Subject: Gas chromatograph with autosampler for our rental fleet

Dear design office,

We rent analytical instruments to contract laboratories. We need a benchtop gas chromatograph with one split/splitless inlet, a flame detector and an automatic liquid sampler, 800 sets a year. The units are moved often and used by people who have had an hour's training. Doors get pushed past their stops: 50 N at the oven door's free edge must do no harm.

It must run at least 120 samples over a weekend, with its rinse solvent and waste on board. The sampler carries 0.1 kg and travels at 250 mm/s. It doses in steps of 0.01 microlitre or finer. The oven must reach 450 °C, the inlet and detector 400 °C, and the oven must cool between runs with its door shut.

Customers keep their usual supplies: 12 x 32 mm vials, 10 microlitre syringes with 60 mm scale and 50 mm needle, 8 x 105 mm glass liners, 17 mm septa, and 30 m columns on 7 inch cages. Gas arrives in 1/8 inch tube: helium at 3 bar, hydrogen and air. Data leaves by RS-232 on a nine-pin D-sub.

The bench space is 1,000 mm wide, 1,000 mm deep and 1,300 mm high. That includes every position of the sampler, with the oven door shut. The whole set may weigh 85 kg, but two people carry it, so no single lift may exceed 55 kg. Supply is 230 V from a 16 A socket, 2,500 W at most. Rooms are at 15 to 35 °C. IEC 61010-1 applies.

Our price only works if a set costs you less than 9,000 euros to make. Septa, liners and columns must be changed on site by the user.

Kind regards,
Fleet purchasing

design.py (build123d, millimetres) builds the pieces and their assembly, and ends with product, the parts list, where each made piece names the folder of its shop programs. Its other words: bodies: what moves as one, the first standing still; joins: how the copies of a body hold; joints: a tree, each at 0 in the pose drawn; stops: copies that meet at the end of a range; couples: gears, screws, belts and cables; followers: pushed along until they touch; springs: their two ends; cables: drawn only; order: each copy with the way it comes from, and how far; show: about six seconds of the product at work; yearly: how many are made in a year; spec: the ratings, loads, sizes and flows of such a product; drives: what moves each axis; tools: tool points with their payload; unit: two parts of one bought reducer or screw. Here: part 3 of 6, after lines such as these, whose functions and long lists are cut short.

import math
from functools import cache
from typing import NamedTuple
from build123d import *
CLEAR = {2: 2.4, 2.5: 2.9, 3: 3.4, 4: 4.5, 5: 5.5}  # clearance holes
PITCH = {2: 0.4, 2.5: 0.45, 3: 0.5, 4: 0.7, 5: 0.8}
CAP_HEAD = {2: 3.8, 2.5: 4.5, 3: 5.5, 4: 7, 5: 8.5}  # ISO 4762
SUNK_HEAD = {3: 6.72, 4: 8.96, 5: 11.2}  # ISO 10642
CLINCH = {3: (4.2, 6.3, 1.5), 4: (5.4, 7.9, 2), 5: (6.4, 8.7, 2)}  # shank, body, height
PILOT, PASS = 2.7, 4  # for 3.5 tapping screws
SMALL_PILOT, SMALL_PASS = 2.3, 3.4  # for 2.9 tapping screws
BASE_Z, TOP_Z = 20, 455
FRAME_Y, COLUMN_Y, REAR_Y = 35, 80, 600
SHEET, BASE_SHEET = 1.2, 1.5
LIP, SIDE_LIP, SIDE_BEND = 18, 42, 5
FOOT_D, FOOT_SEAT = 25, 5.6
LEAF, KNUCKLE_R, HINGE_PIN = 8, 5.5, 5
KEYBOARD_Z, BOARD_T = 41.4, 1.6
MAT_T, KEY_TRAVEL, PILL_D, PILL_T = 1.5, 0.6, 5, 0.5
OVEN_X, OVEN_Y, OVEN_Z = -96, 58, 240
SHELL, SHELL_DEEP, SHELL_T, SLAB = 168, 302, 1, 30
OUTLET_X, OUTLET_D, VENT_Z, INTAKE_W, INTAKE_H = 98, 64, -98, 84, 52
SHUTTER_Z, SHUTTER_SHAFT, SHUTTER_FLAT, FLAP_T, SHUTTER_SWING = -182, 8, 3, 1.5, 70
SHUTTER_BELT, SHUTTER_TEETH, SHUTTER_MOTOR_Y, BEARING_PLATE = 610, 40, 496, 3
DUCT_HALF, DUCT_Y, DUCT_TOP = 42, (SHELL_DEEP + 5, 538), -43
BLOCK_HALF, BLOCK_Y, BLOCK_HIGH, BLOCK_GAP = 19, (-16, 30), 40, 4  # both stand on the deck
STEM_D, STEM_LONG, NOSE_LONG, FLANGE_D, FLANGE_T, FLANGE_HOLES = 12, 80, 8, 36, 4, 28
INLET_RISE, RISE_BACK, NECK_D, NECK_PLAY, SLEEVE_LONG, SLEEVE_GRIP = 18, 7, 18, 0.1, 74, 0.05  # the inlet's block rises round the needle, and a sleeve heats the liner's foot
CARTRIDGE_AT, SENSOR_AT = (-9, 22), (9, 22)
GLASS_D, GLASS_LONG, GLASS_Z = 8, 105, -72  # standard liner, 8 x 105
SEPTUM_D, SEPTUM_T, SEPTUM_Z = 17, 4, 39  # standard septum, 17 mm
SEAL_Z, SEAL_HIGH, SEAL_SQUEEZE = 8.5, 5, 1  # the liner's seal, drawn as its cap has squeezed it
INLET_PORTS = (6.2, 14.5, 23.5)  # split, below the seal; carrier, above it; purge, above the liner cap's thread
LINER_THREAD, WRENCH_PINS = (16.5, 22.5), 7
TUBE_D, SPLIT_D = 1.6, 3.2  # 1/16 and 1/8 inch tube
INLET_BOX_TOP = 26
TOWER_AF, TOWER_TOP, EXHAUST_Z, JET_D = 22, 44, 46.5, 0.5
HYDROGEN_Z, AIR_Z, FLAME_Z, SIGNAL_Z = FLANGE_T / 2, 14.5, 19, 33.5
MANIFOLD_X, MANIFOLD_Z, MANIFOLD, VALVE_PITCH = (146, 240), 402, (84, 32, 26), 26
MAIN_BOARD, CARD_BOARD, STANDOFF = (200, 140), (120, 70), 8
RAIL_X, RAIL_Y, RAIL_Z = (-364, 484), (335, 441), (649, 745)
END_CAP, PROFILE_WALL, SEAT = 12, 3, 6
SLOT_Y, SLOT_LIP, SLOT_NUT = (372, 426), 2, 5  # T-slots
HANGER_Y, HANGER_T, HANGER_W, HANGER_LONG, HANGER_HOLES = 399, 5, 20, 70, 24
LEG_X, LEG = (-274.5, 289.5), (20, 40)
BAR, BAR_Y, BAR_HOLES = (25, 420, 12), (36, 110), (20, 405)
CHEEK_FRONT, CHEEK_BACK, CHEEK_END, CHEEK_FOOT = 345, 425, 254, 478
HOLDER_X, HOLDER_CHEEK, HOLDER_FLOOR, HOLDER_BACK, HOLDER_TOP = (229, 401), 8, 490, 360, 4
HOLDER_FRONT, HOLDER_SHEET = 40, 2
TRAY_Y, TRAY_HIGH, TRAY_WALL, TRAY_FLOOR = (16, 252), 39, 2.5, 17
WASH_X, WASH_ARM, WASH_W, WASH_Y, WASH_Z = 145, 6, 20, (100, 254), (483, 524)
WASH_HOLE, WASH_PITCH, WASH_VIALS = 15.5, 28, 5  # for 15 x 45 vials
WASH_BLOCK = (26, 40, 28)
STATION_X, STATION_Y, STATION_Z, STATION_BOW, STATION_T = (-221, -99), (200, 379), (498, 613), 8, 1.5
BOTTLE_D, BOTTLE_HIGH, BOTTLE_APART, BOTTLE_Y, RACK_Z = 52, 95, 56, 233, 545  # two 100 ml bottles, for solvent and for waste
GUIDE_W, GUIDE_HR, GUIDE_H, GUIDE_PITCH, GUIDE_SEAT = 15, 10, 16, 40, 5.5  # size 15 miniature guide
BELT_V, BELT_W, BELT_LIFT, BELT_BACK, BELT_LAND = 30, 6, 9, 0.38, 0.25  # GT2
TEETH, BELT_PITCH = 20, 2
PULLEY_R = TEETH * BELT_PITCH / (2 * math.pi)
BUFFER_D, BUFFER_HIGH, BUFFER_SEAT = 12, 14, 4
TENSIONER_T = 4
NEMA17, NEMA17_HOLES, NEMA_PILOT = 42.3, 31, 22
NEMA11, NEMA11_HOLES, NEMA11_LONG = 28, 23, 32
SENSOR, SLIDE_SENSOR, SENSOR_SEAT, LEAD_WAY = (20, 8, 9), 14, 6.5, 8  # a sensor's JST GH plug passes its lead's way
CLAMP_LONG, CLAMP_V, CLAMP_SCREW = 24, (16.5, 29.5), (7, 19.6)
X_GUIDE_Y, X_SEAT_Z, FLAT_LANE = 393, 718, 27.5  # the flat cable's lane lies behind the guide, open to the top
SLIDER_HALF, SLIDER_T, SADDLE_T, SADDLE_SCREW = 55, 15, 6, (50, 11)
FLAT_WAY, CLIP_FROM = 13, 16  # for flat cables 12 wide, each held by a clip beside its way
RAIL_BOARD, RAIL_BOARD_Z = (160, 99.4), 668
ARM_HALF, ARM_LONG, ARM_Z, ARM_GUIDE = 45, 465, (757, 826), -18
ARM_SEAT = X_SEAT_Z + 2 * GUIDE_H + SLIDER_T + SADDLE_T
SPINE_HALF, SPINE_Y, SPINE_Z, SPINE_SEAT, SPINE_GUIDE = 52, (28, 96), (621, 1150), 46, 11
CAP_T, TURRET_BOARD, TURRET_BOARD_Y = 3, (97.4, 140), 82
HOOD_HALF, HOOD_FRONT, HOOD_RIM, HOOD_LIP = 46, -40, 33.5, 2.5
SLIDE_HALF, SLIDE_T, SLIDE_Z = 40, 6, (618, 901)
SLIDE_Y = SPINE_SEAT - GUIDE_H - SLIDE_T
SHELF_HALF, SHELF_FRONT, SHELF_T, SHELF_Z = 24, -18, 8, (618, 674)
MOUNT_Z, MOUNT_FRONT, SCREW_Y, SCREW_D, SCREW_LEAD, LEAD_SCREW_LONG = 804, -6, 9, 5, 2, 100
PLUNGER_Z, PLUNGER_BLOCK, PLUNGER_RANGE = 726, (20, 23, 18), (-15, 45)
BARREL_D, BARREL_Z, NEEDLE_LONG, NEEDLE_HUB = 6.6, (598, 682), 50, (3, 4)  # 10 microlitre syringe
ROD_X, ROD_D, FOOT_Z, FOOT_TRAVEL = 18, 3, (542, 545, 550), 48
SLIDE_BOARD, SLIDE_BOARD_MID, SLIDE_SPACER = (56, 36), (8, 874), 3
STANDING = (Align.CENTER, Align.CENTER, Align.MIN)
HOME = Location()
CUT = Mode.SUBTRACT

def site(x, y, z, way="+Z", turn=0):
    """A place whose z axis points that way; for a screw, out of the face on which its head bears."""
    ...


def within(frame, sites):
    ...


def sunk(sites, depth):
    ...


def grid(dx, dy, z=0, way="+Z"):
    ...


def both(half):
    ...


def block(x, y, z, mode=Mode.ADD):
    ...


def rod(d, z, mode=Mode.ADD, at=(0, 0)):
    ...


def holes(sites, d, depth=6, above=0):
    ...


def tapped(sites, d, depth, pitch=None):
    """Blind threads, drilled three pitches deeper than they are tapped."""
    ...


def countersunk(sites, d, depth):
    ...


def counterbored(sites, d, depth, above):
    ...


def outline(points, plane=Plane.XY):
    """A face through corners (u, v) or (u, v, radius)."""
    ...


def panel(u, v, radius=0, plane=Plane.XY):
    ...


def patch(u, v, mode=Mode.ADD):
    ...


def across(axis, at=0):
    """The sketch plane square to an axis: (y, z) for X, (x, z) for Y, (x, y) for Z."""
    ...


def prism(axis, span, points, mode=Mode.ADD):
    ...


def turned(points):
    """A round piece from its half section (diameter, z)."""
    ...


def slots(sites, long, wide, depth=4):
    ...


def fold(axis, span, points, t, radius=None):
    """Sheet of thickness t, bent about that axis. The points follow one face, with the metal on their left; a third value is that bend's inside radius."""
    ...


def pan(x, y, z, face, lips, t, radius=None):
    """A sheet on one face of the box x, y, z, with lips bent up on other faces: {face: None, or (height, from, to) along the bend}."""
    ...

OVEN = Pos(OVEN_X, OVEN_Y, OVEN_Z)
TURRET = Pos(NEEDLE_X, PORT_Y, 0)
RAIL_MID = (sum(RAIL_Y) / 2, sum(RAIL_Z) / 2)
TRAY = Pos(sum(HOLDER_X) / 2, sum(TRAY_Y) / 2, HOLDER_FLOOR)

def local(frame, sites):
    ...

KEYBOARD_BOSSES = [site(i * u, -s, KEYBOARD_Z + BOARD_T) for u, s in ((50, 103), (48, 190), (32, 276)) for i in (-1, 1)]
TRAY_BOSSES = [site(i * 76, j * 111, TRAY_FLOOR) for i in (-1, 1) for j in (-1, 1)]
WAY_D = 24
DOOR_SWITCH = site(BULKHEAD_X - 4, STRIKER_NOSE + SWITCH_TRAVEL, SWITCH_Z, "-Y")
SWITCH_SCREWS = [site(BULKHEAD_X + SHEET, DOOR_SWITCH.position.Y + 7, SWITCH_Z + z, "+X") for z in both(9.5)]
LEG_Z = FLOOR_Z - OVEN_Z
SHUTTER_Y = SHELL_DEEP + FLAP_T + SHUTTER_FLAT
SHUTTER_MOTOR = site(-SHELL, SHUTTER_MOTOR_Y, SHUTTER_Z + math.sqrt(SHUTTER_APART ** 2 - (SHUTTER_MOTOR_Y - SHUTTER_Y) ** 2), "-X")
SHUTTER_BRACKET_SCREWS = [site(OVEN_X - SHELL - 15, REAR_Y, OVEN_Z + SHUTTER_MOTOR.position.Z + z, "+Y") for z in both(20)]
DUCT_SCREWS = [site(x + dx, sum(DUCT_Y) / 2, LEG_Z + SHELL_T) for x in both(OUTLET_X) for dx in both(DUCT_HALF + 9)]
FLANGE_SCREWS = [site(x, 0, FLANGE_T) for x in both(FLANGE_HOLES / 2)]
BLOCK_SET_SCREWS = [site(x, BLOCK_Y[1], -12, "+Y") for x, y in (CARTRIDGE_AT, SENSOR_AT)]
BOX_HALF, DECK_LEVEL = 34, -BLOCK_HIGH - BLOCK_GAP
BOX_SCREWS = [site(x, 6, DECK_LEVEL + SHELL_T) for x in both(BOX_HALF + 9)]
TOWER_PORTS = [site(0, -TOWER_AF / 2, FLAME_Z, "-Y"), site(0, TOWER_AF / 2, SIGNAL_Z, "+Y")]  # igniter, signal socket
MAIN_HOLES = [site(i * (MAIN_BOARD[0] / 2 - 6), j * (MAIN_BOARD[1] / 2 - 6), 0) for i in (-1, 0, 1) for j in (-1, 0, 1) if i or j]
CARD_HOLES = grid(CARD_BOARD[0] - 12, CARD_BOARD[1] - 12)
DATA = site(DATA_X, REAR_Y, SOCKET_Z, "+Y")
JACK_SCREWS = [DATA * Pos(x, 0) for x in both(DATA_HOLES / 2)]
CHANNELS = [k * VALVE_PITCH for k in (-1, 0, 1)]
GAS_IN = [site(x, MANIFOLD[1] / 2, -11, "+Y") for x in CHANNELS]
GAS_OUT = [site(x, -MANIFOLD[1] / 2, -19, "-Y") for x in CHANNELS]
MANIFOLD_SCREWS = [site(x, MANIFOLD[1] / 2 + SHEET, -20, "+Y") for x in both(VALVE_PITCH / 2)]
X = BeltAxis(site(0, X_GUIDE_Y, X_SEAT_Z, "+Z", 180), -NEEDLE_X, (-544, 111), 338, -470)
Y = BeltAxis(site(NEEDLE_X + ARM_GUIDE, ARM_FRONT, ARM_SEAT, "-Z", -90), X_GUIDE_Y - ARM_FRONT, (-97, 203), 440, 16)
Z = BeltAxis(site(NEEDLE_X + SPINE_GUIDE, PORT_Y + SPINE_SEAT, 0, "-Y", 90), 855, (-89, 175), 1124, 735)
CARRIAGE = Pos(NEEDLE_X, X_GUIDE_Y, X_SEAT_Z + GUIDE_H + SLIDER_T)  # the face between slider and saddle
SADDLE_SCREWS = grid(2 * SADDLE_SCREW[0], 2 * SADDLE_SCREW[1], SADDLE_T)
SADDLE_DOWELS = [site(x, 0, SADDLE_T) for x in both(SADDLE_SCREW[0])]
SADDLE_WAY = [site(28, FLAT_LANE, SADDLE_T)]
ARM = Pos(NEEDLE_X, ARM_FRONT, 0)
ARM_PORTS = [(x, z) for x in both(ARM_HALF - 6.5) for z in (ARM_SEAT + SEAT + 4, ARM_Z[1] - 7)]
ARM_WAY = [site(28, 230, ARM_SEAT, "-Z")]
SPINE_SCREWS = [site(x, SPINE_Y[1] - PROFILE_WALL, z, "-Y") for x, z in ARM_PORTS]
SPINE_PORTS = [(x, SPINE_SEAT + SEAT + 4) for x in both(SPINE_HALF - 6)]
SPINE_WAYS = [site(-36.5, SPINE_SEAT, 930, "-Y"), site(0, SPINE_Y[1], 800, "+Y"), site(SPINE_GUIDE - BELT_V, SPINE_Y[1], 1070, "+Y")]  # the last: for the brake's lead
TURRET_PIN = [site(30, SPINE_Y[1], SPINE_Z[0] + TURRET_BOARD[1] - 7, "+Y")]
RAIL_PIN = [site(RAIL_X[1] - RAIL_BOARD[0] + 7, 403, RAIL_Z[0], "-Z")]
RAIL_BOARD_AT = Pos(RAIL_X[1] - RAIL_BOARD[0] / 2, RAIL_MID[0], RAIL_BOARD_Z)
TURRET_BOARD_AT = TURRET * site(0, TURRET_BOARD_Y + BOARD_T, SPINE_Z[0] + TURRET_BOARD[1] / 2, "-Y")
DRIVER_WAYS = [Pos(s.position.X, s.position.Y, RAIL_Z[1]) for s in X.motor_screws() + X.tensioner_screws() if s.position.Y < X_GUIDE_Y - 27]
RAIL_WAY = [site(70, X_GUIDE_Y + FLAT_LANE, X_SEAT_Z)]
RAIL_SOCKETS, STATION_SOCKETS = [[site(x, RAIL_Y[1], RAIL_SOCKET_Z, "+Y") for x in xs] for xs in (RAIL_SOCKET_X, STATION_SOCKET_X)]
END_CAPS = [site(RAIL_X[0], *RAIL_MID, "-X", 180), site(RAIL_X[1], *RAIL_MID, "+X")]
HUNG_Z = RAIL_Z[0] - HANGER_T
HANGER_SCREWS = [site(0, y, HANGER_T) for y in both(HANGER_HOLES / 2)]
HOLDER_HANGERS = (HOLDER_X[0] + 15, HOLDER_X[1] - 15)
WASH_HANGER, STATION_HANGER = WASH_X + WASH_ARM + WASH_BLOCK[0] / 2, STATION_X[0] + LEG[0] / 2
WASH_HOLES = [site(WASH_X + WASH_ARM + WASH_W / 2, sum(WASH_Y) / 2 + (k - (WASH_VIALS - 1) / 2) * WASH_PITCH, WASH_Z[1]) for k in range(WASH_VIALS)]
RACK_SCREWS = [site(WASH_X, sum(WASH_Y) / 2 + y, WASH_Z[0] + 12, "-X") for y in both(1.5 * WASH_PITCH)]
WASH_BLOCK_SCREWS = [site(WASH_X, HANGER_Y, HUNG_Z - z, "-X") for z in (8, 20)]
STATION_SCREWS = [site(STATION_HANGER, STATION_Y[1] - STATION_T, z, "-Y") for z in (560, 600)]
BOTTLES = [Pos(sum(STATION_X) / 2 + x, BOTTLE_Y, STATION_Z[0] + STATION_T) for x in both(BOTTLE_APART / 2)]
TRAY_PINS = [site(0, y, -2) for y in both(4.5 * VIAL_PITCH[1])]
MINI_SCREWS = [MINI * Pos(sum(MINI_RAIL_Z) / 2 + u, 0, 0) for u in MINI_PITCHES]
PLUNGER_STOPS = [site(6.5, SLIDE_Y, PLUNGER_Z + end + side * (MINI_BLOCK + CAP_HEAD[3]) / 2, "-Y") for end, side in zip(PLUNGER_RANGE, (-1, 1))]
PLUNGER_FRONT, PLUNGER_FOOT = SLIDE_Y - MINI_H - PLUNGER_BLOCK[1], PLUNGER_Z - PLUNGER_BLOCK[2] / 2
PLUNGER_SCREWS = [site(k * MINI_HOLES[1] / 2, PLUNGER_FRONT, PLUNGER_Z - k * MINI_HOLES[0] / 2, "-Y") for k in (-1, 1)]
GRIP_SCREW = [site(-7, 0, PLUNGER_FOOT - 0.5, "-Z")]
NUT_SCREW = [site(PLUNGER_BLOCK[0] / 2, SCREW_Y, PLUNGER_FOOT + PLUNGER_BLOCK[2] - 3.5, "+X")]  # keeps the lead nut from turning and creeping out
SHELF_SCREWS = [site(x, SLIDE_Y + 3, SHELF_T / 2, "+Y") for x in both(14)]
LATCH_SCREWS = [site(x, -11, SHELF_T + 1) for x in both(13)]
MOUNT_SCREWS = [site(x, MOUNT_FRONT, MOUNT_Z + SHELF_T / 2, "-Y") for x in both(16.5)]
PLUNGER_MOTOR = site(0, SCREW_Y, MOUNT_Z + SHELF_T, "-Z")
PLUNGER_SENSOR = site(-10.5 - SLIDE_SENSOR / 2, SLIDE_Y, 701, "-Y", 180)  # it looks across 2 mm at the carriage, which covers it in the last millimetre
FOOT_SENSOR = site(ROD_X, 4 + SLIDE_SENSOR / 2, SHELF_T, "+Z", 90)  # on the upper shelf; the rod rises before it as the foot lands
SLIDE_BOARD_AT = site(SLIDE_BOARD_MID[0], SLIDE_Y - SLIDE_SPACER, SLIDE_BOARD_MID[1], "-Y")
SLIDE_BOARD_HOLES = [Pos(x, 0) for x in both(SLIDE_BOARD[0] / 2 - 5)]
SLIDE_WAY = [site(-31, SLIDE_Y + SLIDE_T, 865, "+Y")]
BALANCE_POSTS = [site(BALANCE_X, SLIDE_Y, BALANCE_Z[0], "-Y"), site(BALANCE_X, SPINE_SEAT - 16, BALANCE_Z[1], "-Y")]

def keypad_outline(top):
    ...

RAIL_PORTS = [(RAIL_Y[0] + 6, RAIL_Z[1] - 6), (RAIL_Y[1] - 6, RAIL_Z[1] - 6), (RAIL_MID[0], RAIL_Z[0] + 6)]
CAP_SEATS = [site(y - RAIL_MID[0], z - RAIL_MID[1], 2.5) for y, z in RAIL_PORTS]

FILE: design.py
def make_shutter_bracket():
    """It holds the shutters' motor on the cool rear panel, away from oven and exhaust"""
    with BuildPart() as bracket:
        motor, back = SHUTTER_MOTOR.position, REAR_Y - SHEET - OVEN_Y
        fold("Z", (motor.Z - 28, motor.Z + 28), [(-SHELL, motor.Y - 26), (-SHELL, back), (-SHELL - 24, back)], BEARING_PLATE)
        face = SHUTTER_MOTOR * Pos(0, 0, BEARING_PLATE)
        slots([face * Rot(0, 0, -45)], NEMA_PILOT + 3.2, NEMA_PILOT + 0.2)  # the motor slides to tension the belt
        slots([s * Rot(0, 0, -45) for s in within(face, grid(NEMA17_HOLES, NEMA17_HOLES))], CLEAR[3] + 3, CLEAR[3])
        holes(local(OVEN, SHUTTER_BRACKET_SCREWS), 4)
    return bracket.part


def make_exhaust_duct():
    with BuildPart() as duct:
        half = [(DUCT_HALF + LIP - 2, LEG_Z + SHELL_T), (DUCT_HALF, LEG_Z + SHELL_T), (DUCT_HALF, DUCT_TOP - DUCT_HALF)]
        fold("Y", DUCT_Y, half + [(0, DUCT_TOP)] + [(-x, z) for x, z in half[::-1]], SHELL_T)
        block(both(DUCT_HALF + 1), (SHELL_DEEP, SHUTTER_Y + 6), (SHUTTER_Z - 6, SHUTTER_Z + 6), CUT)  # passes the shutters' shaft
        holes(within(Pos(OUTLET_X, 0, 0), DUCT_SCREWS[:2]), PASS)
    return duct.part


# ======== Inlet, detector and gas ========
def block_body():
    extrude(panel(both(BLOCK_HALF), BLOCK_Y, 3, across("Z", -BLOCK_HIGH)), BLOCK_HIGH)
    holes([Pos(*CARTRIDGE_AT)], 6.1, 30)
    holes([Pos(*SENSOR_AT)], 3.1, 20)
    holes(BLOCK_SET_SCREWS, 3, BLOCK_Y[1] - SENSOR_AT[1])


def make_heater_block():
    with BuildPart() as heater:
        block_body()
        holes([HOME], STEM_D + 0.1, BLOCK_HIGH)
        holes(sunk(FLANGE_SCREWS, FLANGE_T), CLEAR[3], BLOCK_HIGH)
    return heater.part


def make_inlet_block():
    """Its raised front is open behind, so that the inlet drops in with its lines already brazed on"""
    with BuildPart() as heater:
        block_body()
        prism("Z", (0, INLET_RISE), [(-BLOCK_HALF, BLOCK_Y[0], 3), (BLOCK_HALF, BLOCK_Y[0], 3), (BLOCK_HALF, RISE_BACK), (-BLOCK_HALF, RISE_BACK)])
        holes([HOME], NECK_D, BLOCK_HIGH, INLET_RISE)
        tapped(sunk(FLANGE_SCREWS, FLANGE_T - INLET_RISE) + flipped(sunk(FLANGE_SCREWS, FLANGE_T + BLOCK_HIGH)), 3, 8)
    return heater.part


def make_stem_sleeve():
    """Pressed onto the inlet's stem, it carries the block's heat down through the insulation"""
    with BuildPart() as sleeve:
        outside = NECK_D - NECK_PLAY
        turned([(STEM_D, -SLEEVE_LONG), (outside - 1, -SLEEVE_LONG), (outside, 0.5 - SLEEVE_LONG), (outside, 0), (STEM_D, 0)])
    return sleeve.part


def stem(d):
    """The lower end of inlet and detector, with the M4 nose for the column nut."""
    tip = -STEM_LONG - NOSE_LONG
    return [(1.5, tip), (3.2, tip), (4, tip + 0.4), (4, -STEM_LONG - 1.6), (3, -STEM_LONG - 1.6), (3, -STEM_LONG), (STEM_D - 1, -STEM_LONG), (d, 0.5 - STEM_LONG), (d, 0)]


def make_inlet_body():
    with BuildPart() as body:
        neck, top = NECK_D - NECK_PLAY, INLET_RISE + FLANGE_T
        turned(stem(STEM_D + SLEEVE_GRIP) + [(neck, 0), (neck, INLET_RISE), (FLANGE_D, INLET_RISE), (FLANGE_D, top), (20, top), (20, 26), (22, 26), (22, 32.4), (20.8, 33), (SEPTUM_D, 33), (SEPTUM_D, SEPTUM_Z), (13.1, SEPTUM_Z), (13.1, SEPTUM_Z - 2),
                         (12, SEPTUM_Z - 2), (12, 13), (11, 13), (11, SEAL_Z), (GLASS_D + 0.5, SEAL_Z), (GLASS_D + 0.5, GLASS_Z), (1.5, GLASS_Z)])
        holes(sunk(FLANGE_SCREWS, -INLET_RISE), CLEAR[3], FLANGE_T)
        holes([site(0, 10, z, "+Y") for z in INLET_PORTS], TUBE_D, 8)
        holes([site(0, 10, INLET_PORTS[0], "+Y")], SPLIT_D, 4)
    return body.part


def make_liner_cap():
    """Carrier gas rises inside it; the purge leaves by its top, sweeps the septum and falls outside it."""
    with BuildPart() as cap:
        nose, (low, high) = SEAL_Z + SEAL_HIGH - SEAL_SQUEEZE, LINER_THREAD
        turned([(GLASS_D + 0.5, nose), (10.6, nose), (10.6, low), (12, low + 0.7), (12, high), (10.6, high), (10.6, 36.5), (1.5, 36.5), (1.5, 34), (GLASS_D + 0.5, 34)])
        holes([site(0, 6, INLET_PORTS[1], "+Y")], TUBE_D, 12)
        holes([site(x, 0, 36.5) for x in both(WRENCH_PINS / 2)], 1.6, 1.6)  # for the pin wrench
    return cap.part


def make_septum_support():
    with BuildPart() as disc:
        turned([(1.5, 0), (13, 0), (13, 2), (3.5, 2), (1.5, 1)])
    return disc.part


def make_septum_holder():
    with BuildPart() as holder:
        turned([(SEPTUM_D + 0.2, -2), (19.4, -2), (19.4, SEPTUM_T + 2), (8, SEPTUM_T + 2), (8, SEPTUM_T + 7), (5.5, SEPTUM_T + 7), (1.5, SEPTUM_T + 5), (1.5, SEPTUM_T), (SEPTUM_D + 0.2, SEPTUM_T)])
    return holder.part


def make_inlet_cap():
    """Both its rims are knurled and stand clear above the deck cover; 0.6 N m of the fingers close it."""
    with BuildPart() as cap:
        turned([(22, 28), (25, 28), (25, 40.5), (28, 40.5), (28, 43), (25, 43), (25, 45), (28, 45), (28, 48.5), (27, 49), (8.5, 49), (8.5, 45.6), (21, 45.6), (21, 35), (22, 35)])
    return cap.part


def make_inlet_box():
    with BuildPart() as box:
        half = [(BOX_HALF + LIP - 2, DECK_LEVEL + SHELL_T), (BOX_HALF, DECK_LEVEL + SHELL_T), (BOX_HALF, INLET_BOX_TOP)]
        fold("Y", (-22, 36), half + [(-x, z) for x, z in half[::-1]], SHELL_T)
        fold("X", both(BOX_HALF - 6), [(-21, INLET_BOX_TOP), (-24, INLET_BOX_TOP), (-24, DECK_LEVEL + 1)], SHELL_T)
        holes([site(0, 0, INLET_BOX_TOP)], 24)
        holes(BOX_SCREWS, PASS)
    return box.part


def make_detector_base():
    with BuildPart() as base:
        turned(stem(STEM_D) + [(FLANGE_D, 0), (FLANGE_D, FLANGE_T), (14, FLANGE_T), (14, 6), (16, 6), (16, 11.4), (14.8, 12), (8, 12), (8, 4), (7, 4), (7, -70), (1.5, -70)])
        holes(FLANGE_SCREWS, CLEAR[3], FLANGE_T)
        holes([site(0, FLANGE_D / 2, HYDROGEN_Z, "+Y")], TUBE_D, FLANGE_D / 2 - 2)  # hydrogen and make-up gas; their line is brazed in before the base goes into its block
    return base.part


def make_jet():
    with BuildPart() as jet:
        turned([(1.5, 6), (6.8, 6), (8, 6.6), (8, 10), (6.6, 10), (6.6, 12), (10, 12), (10, 15), (4, 15), (4, FLAME_Z - 1.5), (2.5, FLAME_Z),
                (JET_D, FLAME_Z), (JET_D, FLAME_Z - 1.5), (1.5, FLAME_Z - 1.5)])
        holes([site(x, 0, 15) for x in both(WRENCH_PINS / 2)], 1.6, 1.6)  # for the pin wrench
    return jet.part


def make_detector_tower():
    with BuildPart() as tower:
        with BuildSketch(across("Z", FLANGE_T + 4)):
            RegularPolygon(TOWER_AF / 2, 6, major_radius=False)
        extrude(amount=TOWER_TOP - 8 - FLANGE_T)
        rod(TOWER_AF - 1, (FLANGE_T, TOWER_TOP))
        for d, span in ((16, (FLANGE_T, 13.5)), (15, (13.5, 15.5)), (12, (15.5, 22)), (15, (22, 38)), (16, (38, TOWER_TOP))):
            rod(d, span, CUT)
        holes(TOWER_PORTS, 5, 7)
        holes([site(0, TOWER_AF / 2, AIR_Z, "+Y")], TUBE_D, 7)  # air, which the jet's collar spreads
    return tower.part


def make_collector():
    with BuildPart() as tube:
        turned([(6, FLAME_Z + 2), (8, FLAME_Z + 2), (8, 32), (11, 32), (11, 35), (6, 35)])
    return tube.part


def make_detector_cap():
    with BuildPart() as cap:
        turned([(12, 39), (14.8, 39), (16, 39.6), (16, 42.3), (14.6, 42.3), (14.6, TOWER_TOP), (21, TOWER_TOP), (21, 49.5), (20, 50), (0, 50), (0, 48.5), (12, 48.5)])
        holes([site(0, -11, EXHAUST_Z, "-Y")], 2, 22)
    return cap.part


def make_manifold():
    """Three channels, each from a rear port through a valve's seat to a front port"""
    with BuildPart() as manifold:
        extrude(panel(both(MANIFOLD[0] / 2), both(MANIFOLD[1] / 2), 2, across("Z", -MANIFOLD[2])), MANIFOLD[2])
        seats = [Pos(x, 0, 0) for x in CHANNELS]
        holes(seats, 10, 8)
        holes(seats, 9, 13)
        holes(seats, 2, 20)
        tapped(GAS_IN + GAS_OUT, 5, 6)
        holes(GAS_IN, 2, 13)
        holes(GAS_OUT, 2, 17)
        tapped(sunk(MANIFOLD_SCREWS, SHEET), 4, 8)
    return manifold.part


def board(shape, drilled, d=3.2):
    with BuildPart() as card:
        extrude(shape, BOARD_T, dir=(0, 0, 1))
        holes([Pos(s.position.X, s.position.Y, BOARD_T) for s in drilled], d)
    return card.part


def make_main_board():
    return board(panel(*[both(v / 2) for v in MAIN_BOARD]), MAIN_HOLES)


def make_detector_card():
    return board(panel(*[both(v / 2) for v in CARD_BOARD]), CARD_HOLES)


def make_keypad_board():
    return board(outline(keypad_outline(63)), KEYBOARD_BOSSES)


def make_rail_board():
    return board(panel(*[both(v / 2) for v in RAIL_BOARD]), local(RAIL_BOARD_AT, RAIL_PIN))


def make_turret_board():
    return board(panel(*[both(v / 2) for v in TURRET_BOARD]), local(TURRET_BOARD_AT, within(TURRET, TURRET_PIN)))


def make_slide_board():
    return board(panel(*[both(v / 2) for v in SLIDE_BOARD]), SLIDE_BOARD_HOLES)


# ======== Sampler ========
def ports(spots):
    """Screw ports of a profile, at the core size of M4."""
    with Locations(*spots):
        Circle(4.2)
        Circle((4 - PITCH[4]) / 2, mode=CUT)


def axis_seat(axis, frame, above=0):
    """The holes of a belt axis in its profile, and the open slot along which its motor slides in."""
    holes(local(frame, axis.guide_screws() + axis.buffers() + axis.sensor() + axis.tensioner_screws()), 3, SEAT)
    holes(local(frame, axis.motor_screws()), CLEAR[3], SEAT)
    holes(local(frame, axis.wire_ways()), LEAD_WAY, SEAT)
    with BuildSketch(Plane(frame.inverse() * axis.motor())) as slot:
        with Locations((40, 0)):
            SlotCenterToCenter(80, NEMA_PILOT + 0.2)
    extrude(slot.sketch, SEAT + above, mode=CUT)


def rail_section():
    """A closed box under the seat, a trough above it, and two T-slots for M5 slot nuts."""
    inside, floor = (RAIL_Y[0] + PROFILE_WALL, RAIL_Y[1] - PROFILE_WALL), RAIL_Z[0]
    with BuildSketch() as section:
        add(panel(RAIL_Y, RAIL_Z, 3))
        add(panel(inside, (floor + 4, X_SEAT_Z - SEAT), 1), mode=CUT)
        add(panel(inside, (X_SEAT_Z, RAIL_Z[1] - PROFILE_WALL), 1), mode=CUT)
        patch((X_GUIDE_Y - 31, X_GUIDE_Y + FLAT_LANE + 9.5), (X_SEAT_Z + 1, RAIL_Z[1]), CUT)
        patch((SLOT_Y[0] - 8, RAIL_MID[0]), (floor, floor + 10.5))
        patch((SLOT_Y[1] - 8, inside[1]), (floor + 1, floor + 10.5))
        for y in SLOT_Y:
            patch((y - 2.8, y + 2.8), (floor, floor + SLOT_LIP), CUT)
            patch((y - 5.3, y + 5.3), (floor + SLOT_LIP, floor + SLOT_LIP + SLOT_NUT + 1), CUT)
        for y, port in zip((inside[0], inside[1] - 2.5), RAIL_PORTS):
            patch((y, y + 2.5), (port[1], RAIL_Z[1] - 1))
            for z in (RAIL_BOARD_Z - 2, RAIL_BOARD_Z + BOARD_T + 0.4):  # grooves for the board
                patch((y, y + 2.5), (z, z + 2))
        ports(RAIL_PORTS)
    return section.sketch


def make_rail():
    with BuildPart() as rail:
        extrude(across("X", RAIL_X[0]) * rail_section(), RAIL_X[1] - RAIL_X[0], dir=(1, 0, 0))
        axis_seat(X, HOME, RAIL_Z[1] - X_SEAT_Z)
        holes(DRIVER_WAYS, 6, 11)
        holes(RAIL_WAY, FLAT_WAY, SEAT)
        holes(RAIL_PIN, 3, 4)
        holes(RAIL_SOCKETS, 12, PROFILE_WALL)
        holes(STATION_SOCKETS, 8, PROFILE_WALL)
        holes([cap * Pos(s.position.X, s.position.Y) for cap in END_CAPS for s in CAP_SEATS], 4, 12)
    return rail.part


def arm_section():
    inside = both(ARM_HALF - PROFILE_WALL)
    with BuildSketch() as section:
        add(arm_outline())
        add(panel(inside, (ARM_SEAT + SEAT, ARM_Z[1] - PROFILE_WALL), 1), mode=CUT)
        add(panel(inside, (ARM_Z[0] - 2, ARM_SEAT), 1), mode=CUT)
        for x, z in ARM_PORTS:
            patch(sorted((x, math.copysign(inside[1], x))), (z, ARM_Z[1] - PROFILE_WALL) if z > 800 else (ARM_SEAT + SEAT, z))
        ports(ARM_PORTS)
    return section.sketch


def arm_outline():
    return outline([(-ARM_HALF, ARM_Z[0]), (ARM_HALF, ARM_Z[0]), (ARM_HALF, ARM_Z[1], 4), (-ARM_HALF, ARM_Z[1], 4)])


def make_cross_arm():
    with BuildPart() as arm:
        extrude(across("Y") * arm_section(), ARM_LONG, dir=(0, 1, 0))
        axis_seat(Y, ARM)
        holes(ARM_WAY, FLAT_WAY, SEAT)
        holes([site(x, y, z, way) for x, z in ARM_PORTS for y, way in ((0, "-Y"), (ARM_LONG, "+Y"))], 4, 12)
    return arm.part


def make_arm_cap():
    with BuildPart() as cap:
        extrude(arm_outline(), CAP_T)
        holes([site(x, z, CAP_T) for x, z in ARM_PORTS], CLEAR[4])
    return cap.part


def spine_outline():
    return outline([(-SPINE_HALF, SPINE_Y[0], 2), (SPINE_HALF, SPINE_Y[0], 2), (SPINE_HALF, SPINE_Y[1], 4), (-SPINE_HALF, SPINE_Y[1], 4)])

def spine_section():
    """A closed box behind the seat, and a groove each side for the covers' lips."""
    inside = SPINE_HALF - PROFILE_WALL
    with BuildSketch() as section:
        add(spine_outline())
        add(panel(both(inside), (SPINE_SEAT + SEAT, SPINE_Y[1] - PROFILE_WALL), 1), mode=CUT)
        add(panel(both(inside), (HOOD_RIM + 2.3, SPINE_SEAT), 1), mode=CUT)
        patch(both(inside), (HOOD_RIM - HOOD_LIP - 0.4, HOOD_RIM + 0.3), CUT)
        patch(both(HOOD_HALF + 0.3), (SPINE_Y[0], HOOD_RIM), CUT)
        patch(both(HOOD_HALF - 1), (HOOD_RIM, SPINE_SEAT - 1), CUT)
        for x, port in zip((-inside, inside - 2.5), SPINE_PORTS):
            patch((x, x + 2.5), (SPINE_SEAT + SEAT, port[1]))
            for y in (TURRET_BOARD_Y - 2.4, TURRET_BOARD_Y + BOARD_T):  # grooves for the board
                patch((x, x + 2.5), (y, y + 2))
        ports(SPINE_PORTS)
    return section.sketch


def make_spine():
    with BuildPart() as spine:
        extrude(across("Z", SPINE_Z[0]) * spine_section(), SPINE_Z[1] - SPINE_Z[0], dir=(0, 0, 1))
        axis_seat(Z, TURRET)
        holes(SPINE_SCREWS, CLEAR[4], PROFILE_WALL)
        holes(sunk(SPINE_SCREWS, SPINE_SEAT - SPINE_Y[1] + PROFILE_WALL), 8, SEAT + 9)  # for the driver
        holes(SPINE_WAYS[:1], FLAT_WAY, SEAT)
        holes(SPINE_WAYS[1:], WAY_D, PROFILE_WALL)
        holes(TURRET_PIN, 3, PROFILE_WALL)
        block([SPINE_GUIDE - BELT_V + u for u in both(22)], (SPINE_Y[1] - PROFILE_WALL - 1, SPINE_Y[1] + 1), (Z.motor_at - 22, SPINE_Z[1] + 1), CUT)  # passes the motor's brake
        holes(BALANCE_POSTS[1:], 3, 16 + SEAT)
        holes([site(x, y, z, way) for x, y in SPINE_PORTS for z, way in zip(SPINE_Z, ("-Z", "+Z"))], 4, 12)
    return spine.part


def make_spine_cap():
    with BuildPart() as cap:
        extrude(spine_outline(), CAP_T)
        block(both(HOOD_HALF + 0.4), (0, HOOD_RIM + 0.3), (0, CAP_T), CUT)
        countersunk([site(x, y, CAP_T) for x, y in SPINE_PORTS], 4, CAP_T)
    return cap.part


def make_x_slider():
    with BuildPart() as slider:
        extrude(panel(both(SLIDER_HALF), (-26, 18), 3, across("Z", -SLIDER_T)), SLIDER_T)
        counterbored(local(CARRIAGE, X.block_screws() + X.clamp_screws()), 3, 3, SLIDER_T)
        holes(sunk(SADDLE_SCREWS, SADDLE_T), 4, SLIDER_T)
        holes(sunk(SADDLE_DOWELS, SADDLE_T), 4, SLIDER_T)
    return slider.part


def make_saddle():
    with BuildPart() as saddle:
        extrude(panel(both(SLIDER_HALF), both(44), 4), SADDLE_T)
        counterbored(local(CARRIAGE, Y.block_screws() + Y.clamp_screws()), 3, 3, 3)
        holes(SADDLE_SCREWS, CLEAR[4], SADDLE_T)
        holes(SADDLE_DOWELS, 4.05, SADDLE_T)
        holes(SADDLE_WAY, FLAT_WAY, SADDLE_T)
    return saddle.part


def make_tensioner():
    with BuildPart() as plate:
        extrude(panel((-8, 46), (-7, 9), 3), TENSIONER_T)
        holes([site(0, 0, TENSIONER_T)], 4)
        slots([Pos(28, 3, 0)], 26, CLEAR[3], TENSIONER_T)
    return plate.part


def make_belt_clamp():
    """The belt's ends lie in a toothed groove, which the carriage closes."""
    with BuildPart() as clamp:
        bottom, run = BELT_LIFT - BELT_W / 2 - GUIDE_H, BELT_V - PULLEY_R
        extrude(panel(both(CLAMP_LONG / 2), CLAMP_V, 1, across("Z", bottom - 1.5)), 1.5 - bottom)
        block(both(CLAMP_LONG), (run - BELT_BACK - 0.05, run + 1.1), (bottom, 0), CUT)
        for k in range(-5, 6):
            block((k * BELT_PITCH - 0.4, k * BELT_PITCH + 0.4), (run + BELT_LAND + 0.05, run + 1.2), (bottom, 0))
        holes([Pos(u, CLAMP_SCREW[1]) for u in both(CLAMP_SCREW[0])], SMALL_PILOT, 12)
    return clamp.part


def make_slide_plate():
    with BuildPart() as plate:
        extrude(panel(both(SLIDE_HALF), SLIDE_Z, 4, across("Y", SLIDE_Y)), SLIDE_T, dir=(0, 1, 0))
        counterbored(local(TURRET, Z.block_screws() + Z.clamp_screws()) + [Pos(0, 0, z) * s for z in SHELF_Z for s in SHELF_SCREWS], 3, 3, 3)
        holes(MINI_SCREWS, 2, SLIDE_T)
        holes(PLUNGER_STOPS + [PLUNGER_SENSOR] + BALANCE_POSTS[:1] + within(SLIDE_BOARD_AT, sunk(SLIDE_BOARD_HOLES, SLIDE_SPACER)) + sunk(MOUNT_SCREWS, SLIDE_Y - MOUNT_FRONT), 3, SLIDE_T)
        holes(SLIDE_WAY, FLAT_WAY, SLIDE_T)
    return plate.part


def make_shelf():
    with BuildPart() as shelf:
        prism("Z", (0, SHELF_T), [(-SHELF_HALF, SHELF_FRONT, 6), (SHELF_HALF, SHELF_FRONT, 6), (SHELF_HALF, SLIDE_Y), (-SHELF_HALF, SLIDE_Y)])
        slots([site(0, -15, 0, "+Z", 90)], 30 + BARREL_D + 0.1, BARREL_D + 0.1, SHELF_T)
        holes([site(0, 0, SHELF_T)], 13, 2)  # seat of the syringe's flange
        holes([site(x, 0, SHELF_T) for x in both(ROD_X)], ROD_D + 0.1, SHELF_T)
        holes(sunk(LATCH_SCREWS, 1) + [FOOT_SENSOR], 3, SHELF_T)
        tapped(sunk(SHELF_SCREWS, 3), 3, 8)
    return shelf.part


def make_syringe_latch():
    """It draws out by its tab when its two thumb screws are eased."""
    with BuildPart() as latch:
        extrude(panel(both(18), (SHELF_FRONT + 2, -5), 1), 1)
        extrude(panel(both(9), (SHELF_FRONT + 2, 8), 1), 1)
        fold("X", both(10), [(SHELF_FRONT, 7), (SHELF_FRONT, 0), (SHELF_FRONT + 3, 0)], 1)
        with BuildSketch(across("Y", SHELF_FRONT)):  # thumb tab
            with Locations((0, 7)):
                Circle(10)
            patch(both(11), (-4, 7), CUT)
        extrude(amount=1, dir=(0, 1, 0))
        slots([site(0, 6, 0, "+Z", 90)], 14, 2)
        slots([s * Pos(0, 5, -SHELF_T) * Rot(0, 0, 90) for s in LATCH_SCREWS], 10 + CLEAR[3], CLEAR[3])
    return latch.part


def make_motor_mount():
    with BuildPart() as mount:
        prism("Z", (MOUNT_Z, MOUNT_Z + SHELF_T), [(-20, MOUNT_FRONT), (20, MOUNT_FRONT), (20, SLIDE_Y), (-20, SLIDE_Y)])
        under = PLUNGER_MOTOR * Pos(0, 0, SHELF_T)
        holes([under], NEMA_PILOT + 0.1, SHELF_T)
        holes(within(under, grid(NEMA11_HOLES, NEMA11_HOLES)), CLEAR[2.5], SHELF_T)
        holes(MOUNT_SCREWS, CLEAR[3], SLIDE_Y - MOUNT_FRONT)
    return mount.part


def make_plunger_slider():
    with BuildPart() as slider:
        wide, deep, high = PLUNGER_BLOCK
        extrude(panel(both(wide / 2), (PLUNGER_FRONT, PLUNGER_FRONT + deep), 1.5, across("Z", PLUNGER_FOOT)), high)
        slots([site(0, -8, PLUNGER_FOOT, "+Z", 90)], 23.2, 7.2, 2)  # takes the plunger's button from the front
        holes([site(0, SCREW_Y, PLUNGER_FOOT + high)], SCREW_D + 0.5, high)
        holes([site(0, SCREW_Y, PLUNGER_FOOT + high)], 7, 6)
        holes(NUT_SCREW, 3, wide / 2 - 2)
        holes(PLUNGER_SCREWS, CLEAR[2], deep)
        tapped(sunk(GRIP_SCREW, 0.5), 2, 6)
    return slider.part


def make_button_grip():
    with BuildPart() as grip:
        extrude(panel(both(PLUNGER_BLOCK[0] / 2), both(5), 1.5), 0.5)
        slots([site(0, -6, 0, "+Z", 90)], 13.2, 1.2)
        holes([Pos(GRIP_SCREW[0].position.X, 0, 1)], CLEAR[2])
    return grip.part


def make_needle_foot():
    """Of metal, as it lands on the hot inlet."""
    with BuildPart() as foot:
        with BuildSketch(across("Z", FOOT_Z[1])):
            SlotCenterToCenter(2 * ROD_X, 9)
        extrude(amount=FOOT_Z[2] - FOOT_Z[1])
        rod(13, (FOOT_Z[0], FOOT_Z[2]))
        holes([site(x, 0, FOOT_Z[2]) for x in both(ROD_X)], ROD_D - 0.02, 5)
        holes([site(0, 0, FOOT_Z[2])], 1, 8)
        holes([site(0, 0, FOOT_Z[2])], NEEDLE_HUB[0] + 0.5, NEEDLE_HUB[1] + 0.2)
        with Locations((0, 0, FOOT_Z[0])):
            Cone(2.5, 0.5, 2, align=STANDING, mode=CUT)
    return foot.part


def make_foot_rod():
    """One clip hangs it on the upper shelf; the other keeps the springs from pushing the foot off."""
    with BuildPart() as guide:
        clip = SHELF_Z[1] + SHELF_T - FOOT_Z[1]
        turned([(0, -1.7), (ROD_D - 0.6, -1.7), (ROD_D, -1.4), (ROD_D, -0.65), (2.3, -0.65), (2.3, 0), (ROD_D, 0), (ROD_D, clip),
                (2.3, clip), (2.3, clip + 0.65), (ROD_D, clip + 0.65), (ROD_D, clip + 2.2), (ROD_D - 0.6, clip + 2.5), (0, clip + 2.5)])
    return guide.part


def make_hanger_plate():
    with BuildPart() as plate:
        block(both(HANGER_W / 2), both(HANGER_LONG / 2), (0, HANGER_T))
        holes([site(0, y - HANGER_Y, HANGER_T) for y in SLOT_Y], CLEAR[5])
        countersunk(HANGER_SCREWS, 5, HANGER_T)
    return plate.part


def hung_bar(wide, deep, high):
    """A bar that hangs from a hanger plate, its top at z = 0."""
    block(both(wide / 2), both(deep / 2), (-high, 0))
    tapped(sunk(HANGER_SCREWS, HANGER_T), 5, 12)


def hanger(x):
    return Pos(x, HANGER_Y, HUNG_Z)


def make_leg():
    with BuildPart() as leg:
        high = HUNG_Z - TOP_Z - BAR[2]
        hung_bar(*LEG, high)
        tapped([site(0, y, -high, "-Z") for y in both(HANGER_HOLES / 2)], 5, 12)
    return leg.part


def make_foot_bar():
    """It has the leg's holes for both sides."""
    with BuildPart() as bar:
        block(both(BAR[0] / 2), (0, BAR[1]), (0, BAR[2]))
        countersunk([site(0, y, BAR[2]) for y in BAR_HOLES] + [site(0, HANGER_Y - start + y, 0, "-Z") for start in BAR_Y for y in both(HANGER_HOLES / 2)], 5, BAR[2])
    return bar.part


def make_station_post():
    with BuildPart() as post:
        hung_bar(*LEG, 100)
        tapped(local(hanger(STATION_HANGER), sunk(STATION_SCREWS, STATION_T)), 4, 10)
    return post.part


def station_bow(inset):
    return [(STATION_X[0], STATION_Y[0] + STATION_BOW + inset), (sum(STATION_X) / 2, STATION_Y[0] - STATION_BOW + inset, 215), (STATION_X[1], STATION_Y[0] + STATION_BOW + inset)]


def make_station_box():
    """Two thumb screws free it, and with it the deck cover."""
    with BuildPart() as box:
        start = STATION_Y[0] + STATION_BOW + STATION_T
        side = (STATION_Z[1] - STATION_Z[0], start, STATION_Y[1] - 2 * STATION_T)
        pan(STATION_X, (start, STATION_Y[1]), STATION_Z, "-Z", {"-X": side, "+X": side, "+Y": None}, STATION_T)
        with BuildPart():
            prism("Z", (STATION_Z[0], STATION_Z[0] + STATION_T), station_bow(STATION_T + 0.1) + [(STATION_X[1], start + 5), (STATION_X[0], start + 5)])
            block((STATION_X[0] + 2 * STATION_T, STATION_X[1] - 2 * STATION_T), STATION_Y, STATION_Z, Mode.INTERSECT)
        holes(STATION_SCREWS, CLEAR[4])
    return box.part


def make_station_front():
    with BuildPart() as front:
        fold("Z", STATION_Z, station_bow(0), STATION_T)
    return front.part


def make_station_rack():
    """Welded into the box, it stiffens it and places the bottles under the needle's reach"""
    with BuildPart() as rack:
        left, right, back = STATION_X[0] + STATION_T, STATION_X[1] - STATION_T, STATION_Y[1] - STATION_T
        prism("Z", (RACK_Z, RACK_Z + STATION_T), station_bow(STATION_T + 0.1) + [(STATION_X[1], back), (STATION_X[0], back)])
        block((left, right), STATION_Y, STATION_Z, Mode.INTERSECT)
        holes(sunk(BOTTLES, STATION_Z[0] - RACK_Z), BOTTLE_D + 1)
    return rack.part


def cheek_outline(top, bottom, step, toe):
    return [(CHEEK_FRONT, top), (CHEEK_FRONT, step, 88), *toe, (CHEEK_BACK, bottom, 155), (CHEEK_BACK, top)]


def make_holder_cheek():
    with BuildPart() as cheek:
        under = HOLDER_FLOOR - HOLDER_SHEET
        toe = [(CHEEK_END, WASH_Z[1]), (CHEEK_END, under), (HOLDER_FRONT, under), (HOLDER_FRONT, CHEEK_FOOT + 4, 3), (CHEEK_END, CHEEK_FOOT)]
        prism("X", (0, HOLDER_CHEEK), cheek_outline(HUNG_Z - HOLDER_TOP, CHEEK_FOOT, WASH_Z[1], toe))
    return cheek.part


def make_holder_panel():
    with BuildPart() as sheet:
        fold("X", (HOLDER_X[0] + HOLDER_CHEEK, HOLDER_X[1] - HOLDER_CHEEK), [(HOLDER_BACK, HUNG_Z - HOLDER_TOP), (HOLDER_BACK, HOLDER_FLOOR, 104), (HOLDER_FRONT, HOLDER_FLOOR)], HOLDER_SHEET)
        block(HOLDER_X, (HOLDER_FRONT, CHEEK_END - 0.5), (HOLDER_FLOOR - HOLDER_SHEET, HOLDER_FLOOR))
        holes(within(TRAY, TRAY_PINS), 3, above=3)
    return sheet.part


def make_holder_top():
    with BuildPart() as top:
        extrude(panel(HOLDER_X, (CHEEK_FRONT, RAIL_Y[1]), 1, across("Z", HUNG_Z - HOLDER_TOP)), HOLDER_TOP)
        extrude(panel((LEG_X[1] - 13, LEG_X[1] + 13), (HOLDER_BACK + 4, RAIL_Y[1] + 9), 3, across("Z", HUNG_Z - HOLDER_TOP)), HOLDER_TOP, mode=CUT)  # passes the leg
        holes([site(x, y, HUNG_Z) for x in HOLDER_HANGERS for y in SLOT_Y], CLEAR[5], HOLDER_TOP)
    return top.part


def make_tray_floor():
    with BuildPart() as floor:
        extrude(panel(both(82), both(114.5), 3, across("Z", TRAY_FLOOR - 1)), 1)
        holes(TRAY_BOSSES, SMALL_PASS)
        holes(TRAY_PINS, 3.3, 0, TRAY_HIGH)
    return floor.part


def make_wash_arm():
    with BuildPart() as arm:
        prism("X", (WASH_X, WASH_X + WASH_ARM), cheek_outline(HUNG_Z, WASH_Z[0], WASH_Z[1], [(WASH_Y[0], WASH_Z[1]), (WASH_Y[0], WASH_Z[0])]))
        countersunk(RACK_SCREWS + WASH_BLOCK_SCREWS, 4, WASH_ARM)
    return arm.part


def make_wash_rack():
    with BuildPart() as rack:
        block((WASH_X + WASH_ARM, WASH_X + WASH_ARM + WASH_W), WASH_Y, WASH_Z)
        holes(WASH_HOLES, WASH_HOLE, 36)
        tapped(sunk(RACK_SCREWS, WASH_ARM), 4, 12)
    return rack.part


def make_wash_block():
    with BuildPart() as hung:
        hung_bar(*WASH_BLOCK)
        tapped(local(hanger(WASH_HANGER), sunk(WASH_BLOCK_SCREWS, WASH_ARM)), 4, 12)
    return hung.part


# ======== Bought parts ========
def hexagon(af, z, mode=Mode.ADD):
    with BuildSketch(across("Z", z[0])) as shape:
        RegularPolygon(af / 2, 6, major_radius=False)
    extrude(shape.sketch, z[1] - z[0], dir=(0, 0, 1), mode=mode)


def make_round(*points):
    with BuildPart() as piece:
        turned(points)
    return piece.part


def make_ring(inner, outer, high):
    return make_round((inner, 0), (outer, 0), (outer, high), (inner, high))


def make_screw(standard, d, long):
    tip = [(0, -long), (0.76 * d, -long), (d, 0.12 * d - long)]
    with BuildPart() as screw:
        if standard == "TAPPING":
            head, top = 1.89 * d, 0.83 * d
            turned([(0, -long), (0.2 * d, -long), (d, 0.8 * d - long), (d, 0), (head, 0), (head, 0.58 * top), (0.68 * head, top), (0, top)])
            for u, v in ((0.5, 0.1), (0.1, 0.5)):
                block(both(u * d), both(v * d), (top / 2, top), CUT)
            return screw.part
        top = {"ISO4762": d, "ISO7380": 0.55 * d}.get(standard, 0)
        if standard == "ISO4762":
            turned(tip + [(d, 0), (CAP_HEAD[d], 0), (CAP_HEAD[d], 0.9 * d), (CAP_HEAD[d] - 0.2 * d, d), (0, d)])
        elif standard == "ISO7380":
            turned(tip + [(d, 0), (1.9 * d, 0), (1.9 * d, 0.15 * top), (1.5 * d, 0.65 * top), (0.8 * d, top), (0, top)])
        elif standard == "ISO10642":
            turned(tip + [(d, (d - SUNK_HEAD[d]) / 2), (SUNK_HEAD[d], 0), (0, 0)])
        else:
            turned(tip + [(d, 0), (0, 0)])
        hexagon((0.8 if standard == "ISO4762" else 0.55) * d, (top - 0.4 * d, top), CUT)
    return screw.part


def make_nut(d, af, high):
    with BuildPart() as nut:
        hexagon(af, (0, high))
        rod(d, (0, high), CUT)
    return nut.part


def make_lock_nut(d, af, high, top):
    with BuildPart() as nut:
        add(make_nut(d, af, high))
        turned([(d, high), (0.945 * af, high), (0.8 * af, top), (d, top)])
    return nut.part


def make_clinch_nut(d):
    shank, body, high = CLINCH[d]
    return make_round((d, -0.9), (shank, -0.9), (shank, 0), (body, 0), (body, high), (d, high))


def make_pin(d, long):
    return make_round((0, 0), (d, 0), (d, long - 0.12 * d), (0.76 * d, long), (0, long))


def make_shoulder_screw(shoulder, long):
    with BuildPart() as screw:
        turned([(0, -long), (3.2, -long), (4, 0.4 - long), (4, 0), (HINGE_PIN, 0), (HINGE_PIN, shoulder), (9, shoulder), (9, shoulder + 3), (0, shoulder + 3)])
        hexagon(2.5, (shoulder + 1, shoulder + 3), CUT)
    return screw.part


def make_thumb_screw(d, long, head):
    return make_round((0, -long), (0.76 * d, -long), (d, 0.12 * d - long), (d, 0), (head - 2, 0), (head - 2, 2), (head, 2), (head, 5.5), (head - 1, 6), (0, 6))


def make_jack_screw():
    with BuildPart() as post:
        rod(3, (-6, 0))
        hexagon(5, (0, 5))
        rod(2.5, (1, 5), CUT)
    return post.part


def make_data_socket():
    with BuildPart() as socket:
        extrude(panel(both(15.4), both(6.25), 1, across("Z", -SHEET)), -1)
        prism("Z", (-SHEET, 4.8), [(-7.2, -4, 2), (7.2, -4, 2), (8.6, 4, 2), (-8.6, 4, 2)])
        block(both(9), both(5), (-12, -SHEET - 1))
        holes([Pos(2.77 * (k - (count - 1) / 2), y, 4.8) for count, y in ((5, 1.42), (4, -1.42)) for k in range(count)], 1.1, 4)
        holes(local(DATA, JACK_SCREWS), 3.1)
    return socket.part


def make_contact_pill():
    return make_round((0, 0), (PILL_D, 0), (PILL_D, PILL_T), (0, PILL_T))


def make_bottle():
    neck, shoulder = 24, BOTTLE_HIGH - 30
    return make_round((0, 0), (BOTTLE_D - 4, 0), (BOTTLE_D, 2), (BOTTLE_D, shoulder), (neck, shoulder + 14), (neck + 3, shoulder + 14), (neck + 3, BOTTLE_HIGH), (1, BOTTLE_HIGH),
                      (1, BOTTLE_HIGH - 3), (neck - 5, BOTTLE_HIGH - 3), (neck - 5, shoulder + 13), (BOTTLE_D - 5, shoulder - 1), (BOTTLE_D - 5, 3), (0, 3))


def make_e_clip():
    with BuildPart() as clip:
        turned([(2.3, 0), (6, 0), (6, 0.6), (2.3, 0.6)])
        prism("Z", (0, 0.6), [(0, -0.95), (3, -1.6), (3, 1.6), (0, 0.95)], CUT)
    return clip.part


def make_slot_nut():
    with BuildPart() as nut:
        block(both(8), both(5), (0, SLOT_NUT))
        rod(5, (0, SLOT_NUT), CUT)
    return nut.part


def make_foot():
    return make_round((5.3, 0), (FOOT_D, 0), (FOOT_D - 4, BASE_Z), (11, BASE_Z), (11, FOOT_SEAT), (5.3, FOOT_SEAT))


def make_buffer():
    return make_round((3.2, 0), (BUFFER_D, 0), (BUFFER_D, BUFFER_HIGH), (6.2, BUFFER_HIGH), (6.2, BUFFER_SEAT), (3.2, BUFFER_SEAT))


def make_grommet(wall):
    lip = WAY_D + 3
    return make_round((WAY_D - 5, 1.5), (lip, 1.5), (lip, 0), (WAY_D, 0), (WAY_D, -wall), (lip, -wall), (lip - 2, -wall - 1.5), (WAY_D - 5, -wall - 1.5))


def make_cable_clip():
    with BuildPart() as clip:
        block(both(6), both(8), (0, 3.2))
        block(both(6), both(6.3), (0.8, 2.2), CUT)
    return clip.part


def make_hot_mark():
    with BuildPart() as label:
        extrude(panel(both(25), both(10), 2), 0.25)
    return label.part


def make_sensor(long):
    with BuildPart() as sensor:
        block(both(long / 2), both(SENSOR[1] / 2), (0, SENSOR[2]))
        counterbored([Pos(0, 0, SENSOR_SEAT)], 3, SENSOR_SEAT, SENSOR[2])
    return sensor.part


def make_door_switch():
    with BuildPart() as switch:
        block(both(4), both(14), (-20, 0))
        rod(5.1, (-12, 0), CUT)
        holes(local(DOOR_SWITCH, SWITCH_SCREWS), SMALL_PILOT, 12)
    return switch.part


def make_stepper(side, long, apart, screw):
    with BuildPart() as motor:
        block(both(side / 2), both(side / 2), (-long, 0))
        chamfer(motor.edges().filter_by(Axis.Z), side / 12)
        rod(NEMA_PILOT, (0, 2))
        rod(5.06, (-8, 2), CUT)
        holes(grid(apart, apart), screw, 4.5)
    return motor.part


def make_stepper_shaft():
    with BuildPart() as shaft:
        turned([(0, -7.9), (5, -7.9), (5, 23.7), (4.4, 24), (0, 24)])
        block((2, 3), both(3), (4, 24), CUT)
    return shaft.part


def make_lead_screw():
    return make_round((0, -7.9), (SCREW_D, -7.9), (SCREW_D, LEAD_SCREW_LONG - 0.5), (SCREW_D - 1, LEAD_SCREW_LONG), (0, LEAD_SCREW_LONG))


def make_lead_nut():
    return make_round((SCREW_D, -6), (7.08, -6), (7.08, 0), (10, 0), (10, 8), (SCREW_D, 8))


def toothed(teeth, z):
    outside = teeth * BELT_PITCH / math.pi - 2 * BELT_LAND
    with BuildSketch(across("Z", z[0])) as face:
        Circle(outside / 2)
        with PolarLocations(outside / 2 - 0.2, teeth):
            Circle(0.56, mode=CUT)
    extrude(face.sketch, z[1] - z[0], dir=(0, 0, 1))
    for low in (z[0] - 1, z[1]):
        rod(math.ceil(outside + 3.5), (low, low + 1))


def make_pulley(teeth, bore):
    with BuildPart() as pulley:
        toothed(teeth, (8, 15))
        rod(bore + 11, (0, 7))
        rod(bore + 0.02, (0, 16), CUT)
        holes([site(0, 0, 3.5, "-X")], 3, bore + 11)
    return pulley.part


def make_idler():
    with BuildPart() as idler:
        toothed(TEETH, (BELT_LIFT - 3.4, BELT_LIFT + 3.4))
        rod(5.05, (0, 15), CUT)
    return idler.part


def make_idler_stud():
    with BuildPart() as stud:
        turned([(0, 0.2), (4, 0.2), (4, TENSIONER_T), (7, TENSIONER_T), (7, 4.55), (5, 4.55), (5, 13.45), (8, 13.45), (8, 15), (0, 15)])
        hexagon(2.5, (13, 15), CUT)
    return stud.part


def make_belt(apart, teeth=TEETH):
    """Round a pulley of 20 teeth at the origin and a second along x."""
    with BuildPart() as belt:
        for grow, mode in ((BELT_BACK, Mode.ADD), (-BELT_LAND, CUT)):
            small, large = [n * BELT_PITCH / (2 * math.pi) + grow for n in (TEETH, teeth)]
            lean = math.asin((small - large) / apart)
            a, b = [(x + r * math.sin(lean), r * math.cos(lean)) for x, r in ((0, small), (apart, large))]
            with BuildSketch(across("Z", -BELT_W / 2)):
                with BuildLine():
                    ThreePointArc((a[0], -a[1]), (-small, 0), a)
                    Line(a, b)
                    ThreePointArc(b, (apart + large, 0), (b[0], -b[1]))
                    Line((b[0], -b[1]), (a[0], -a[1]))
                make_face()
            extrude(amount=BELT_W, dir=(0, 0, 1), mode=mode)
    return belt.part


def track(wide, high, long, play=0, mode=Mode.ADD):
    half = [(wide / 2, -play), (wide / 2, 0.45 * high), (0.42 * wide, 0.56 * high), (0.42 * wide, 0.68 * high), (wide / 2, 0.8 * high), (wide / 2, high + play)]
    half = [(y + play, z) for y, z in half]
    prism("X", both(long / 2), half + [(-y, z) for y, z in half[::-1]], mode)
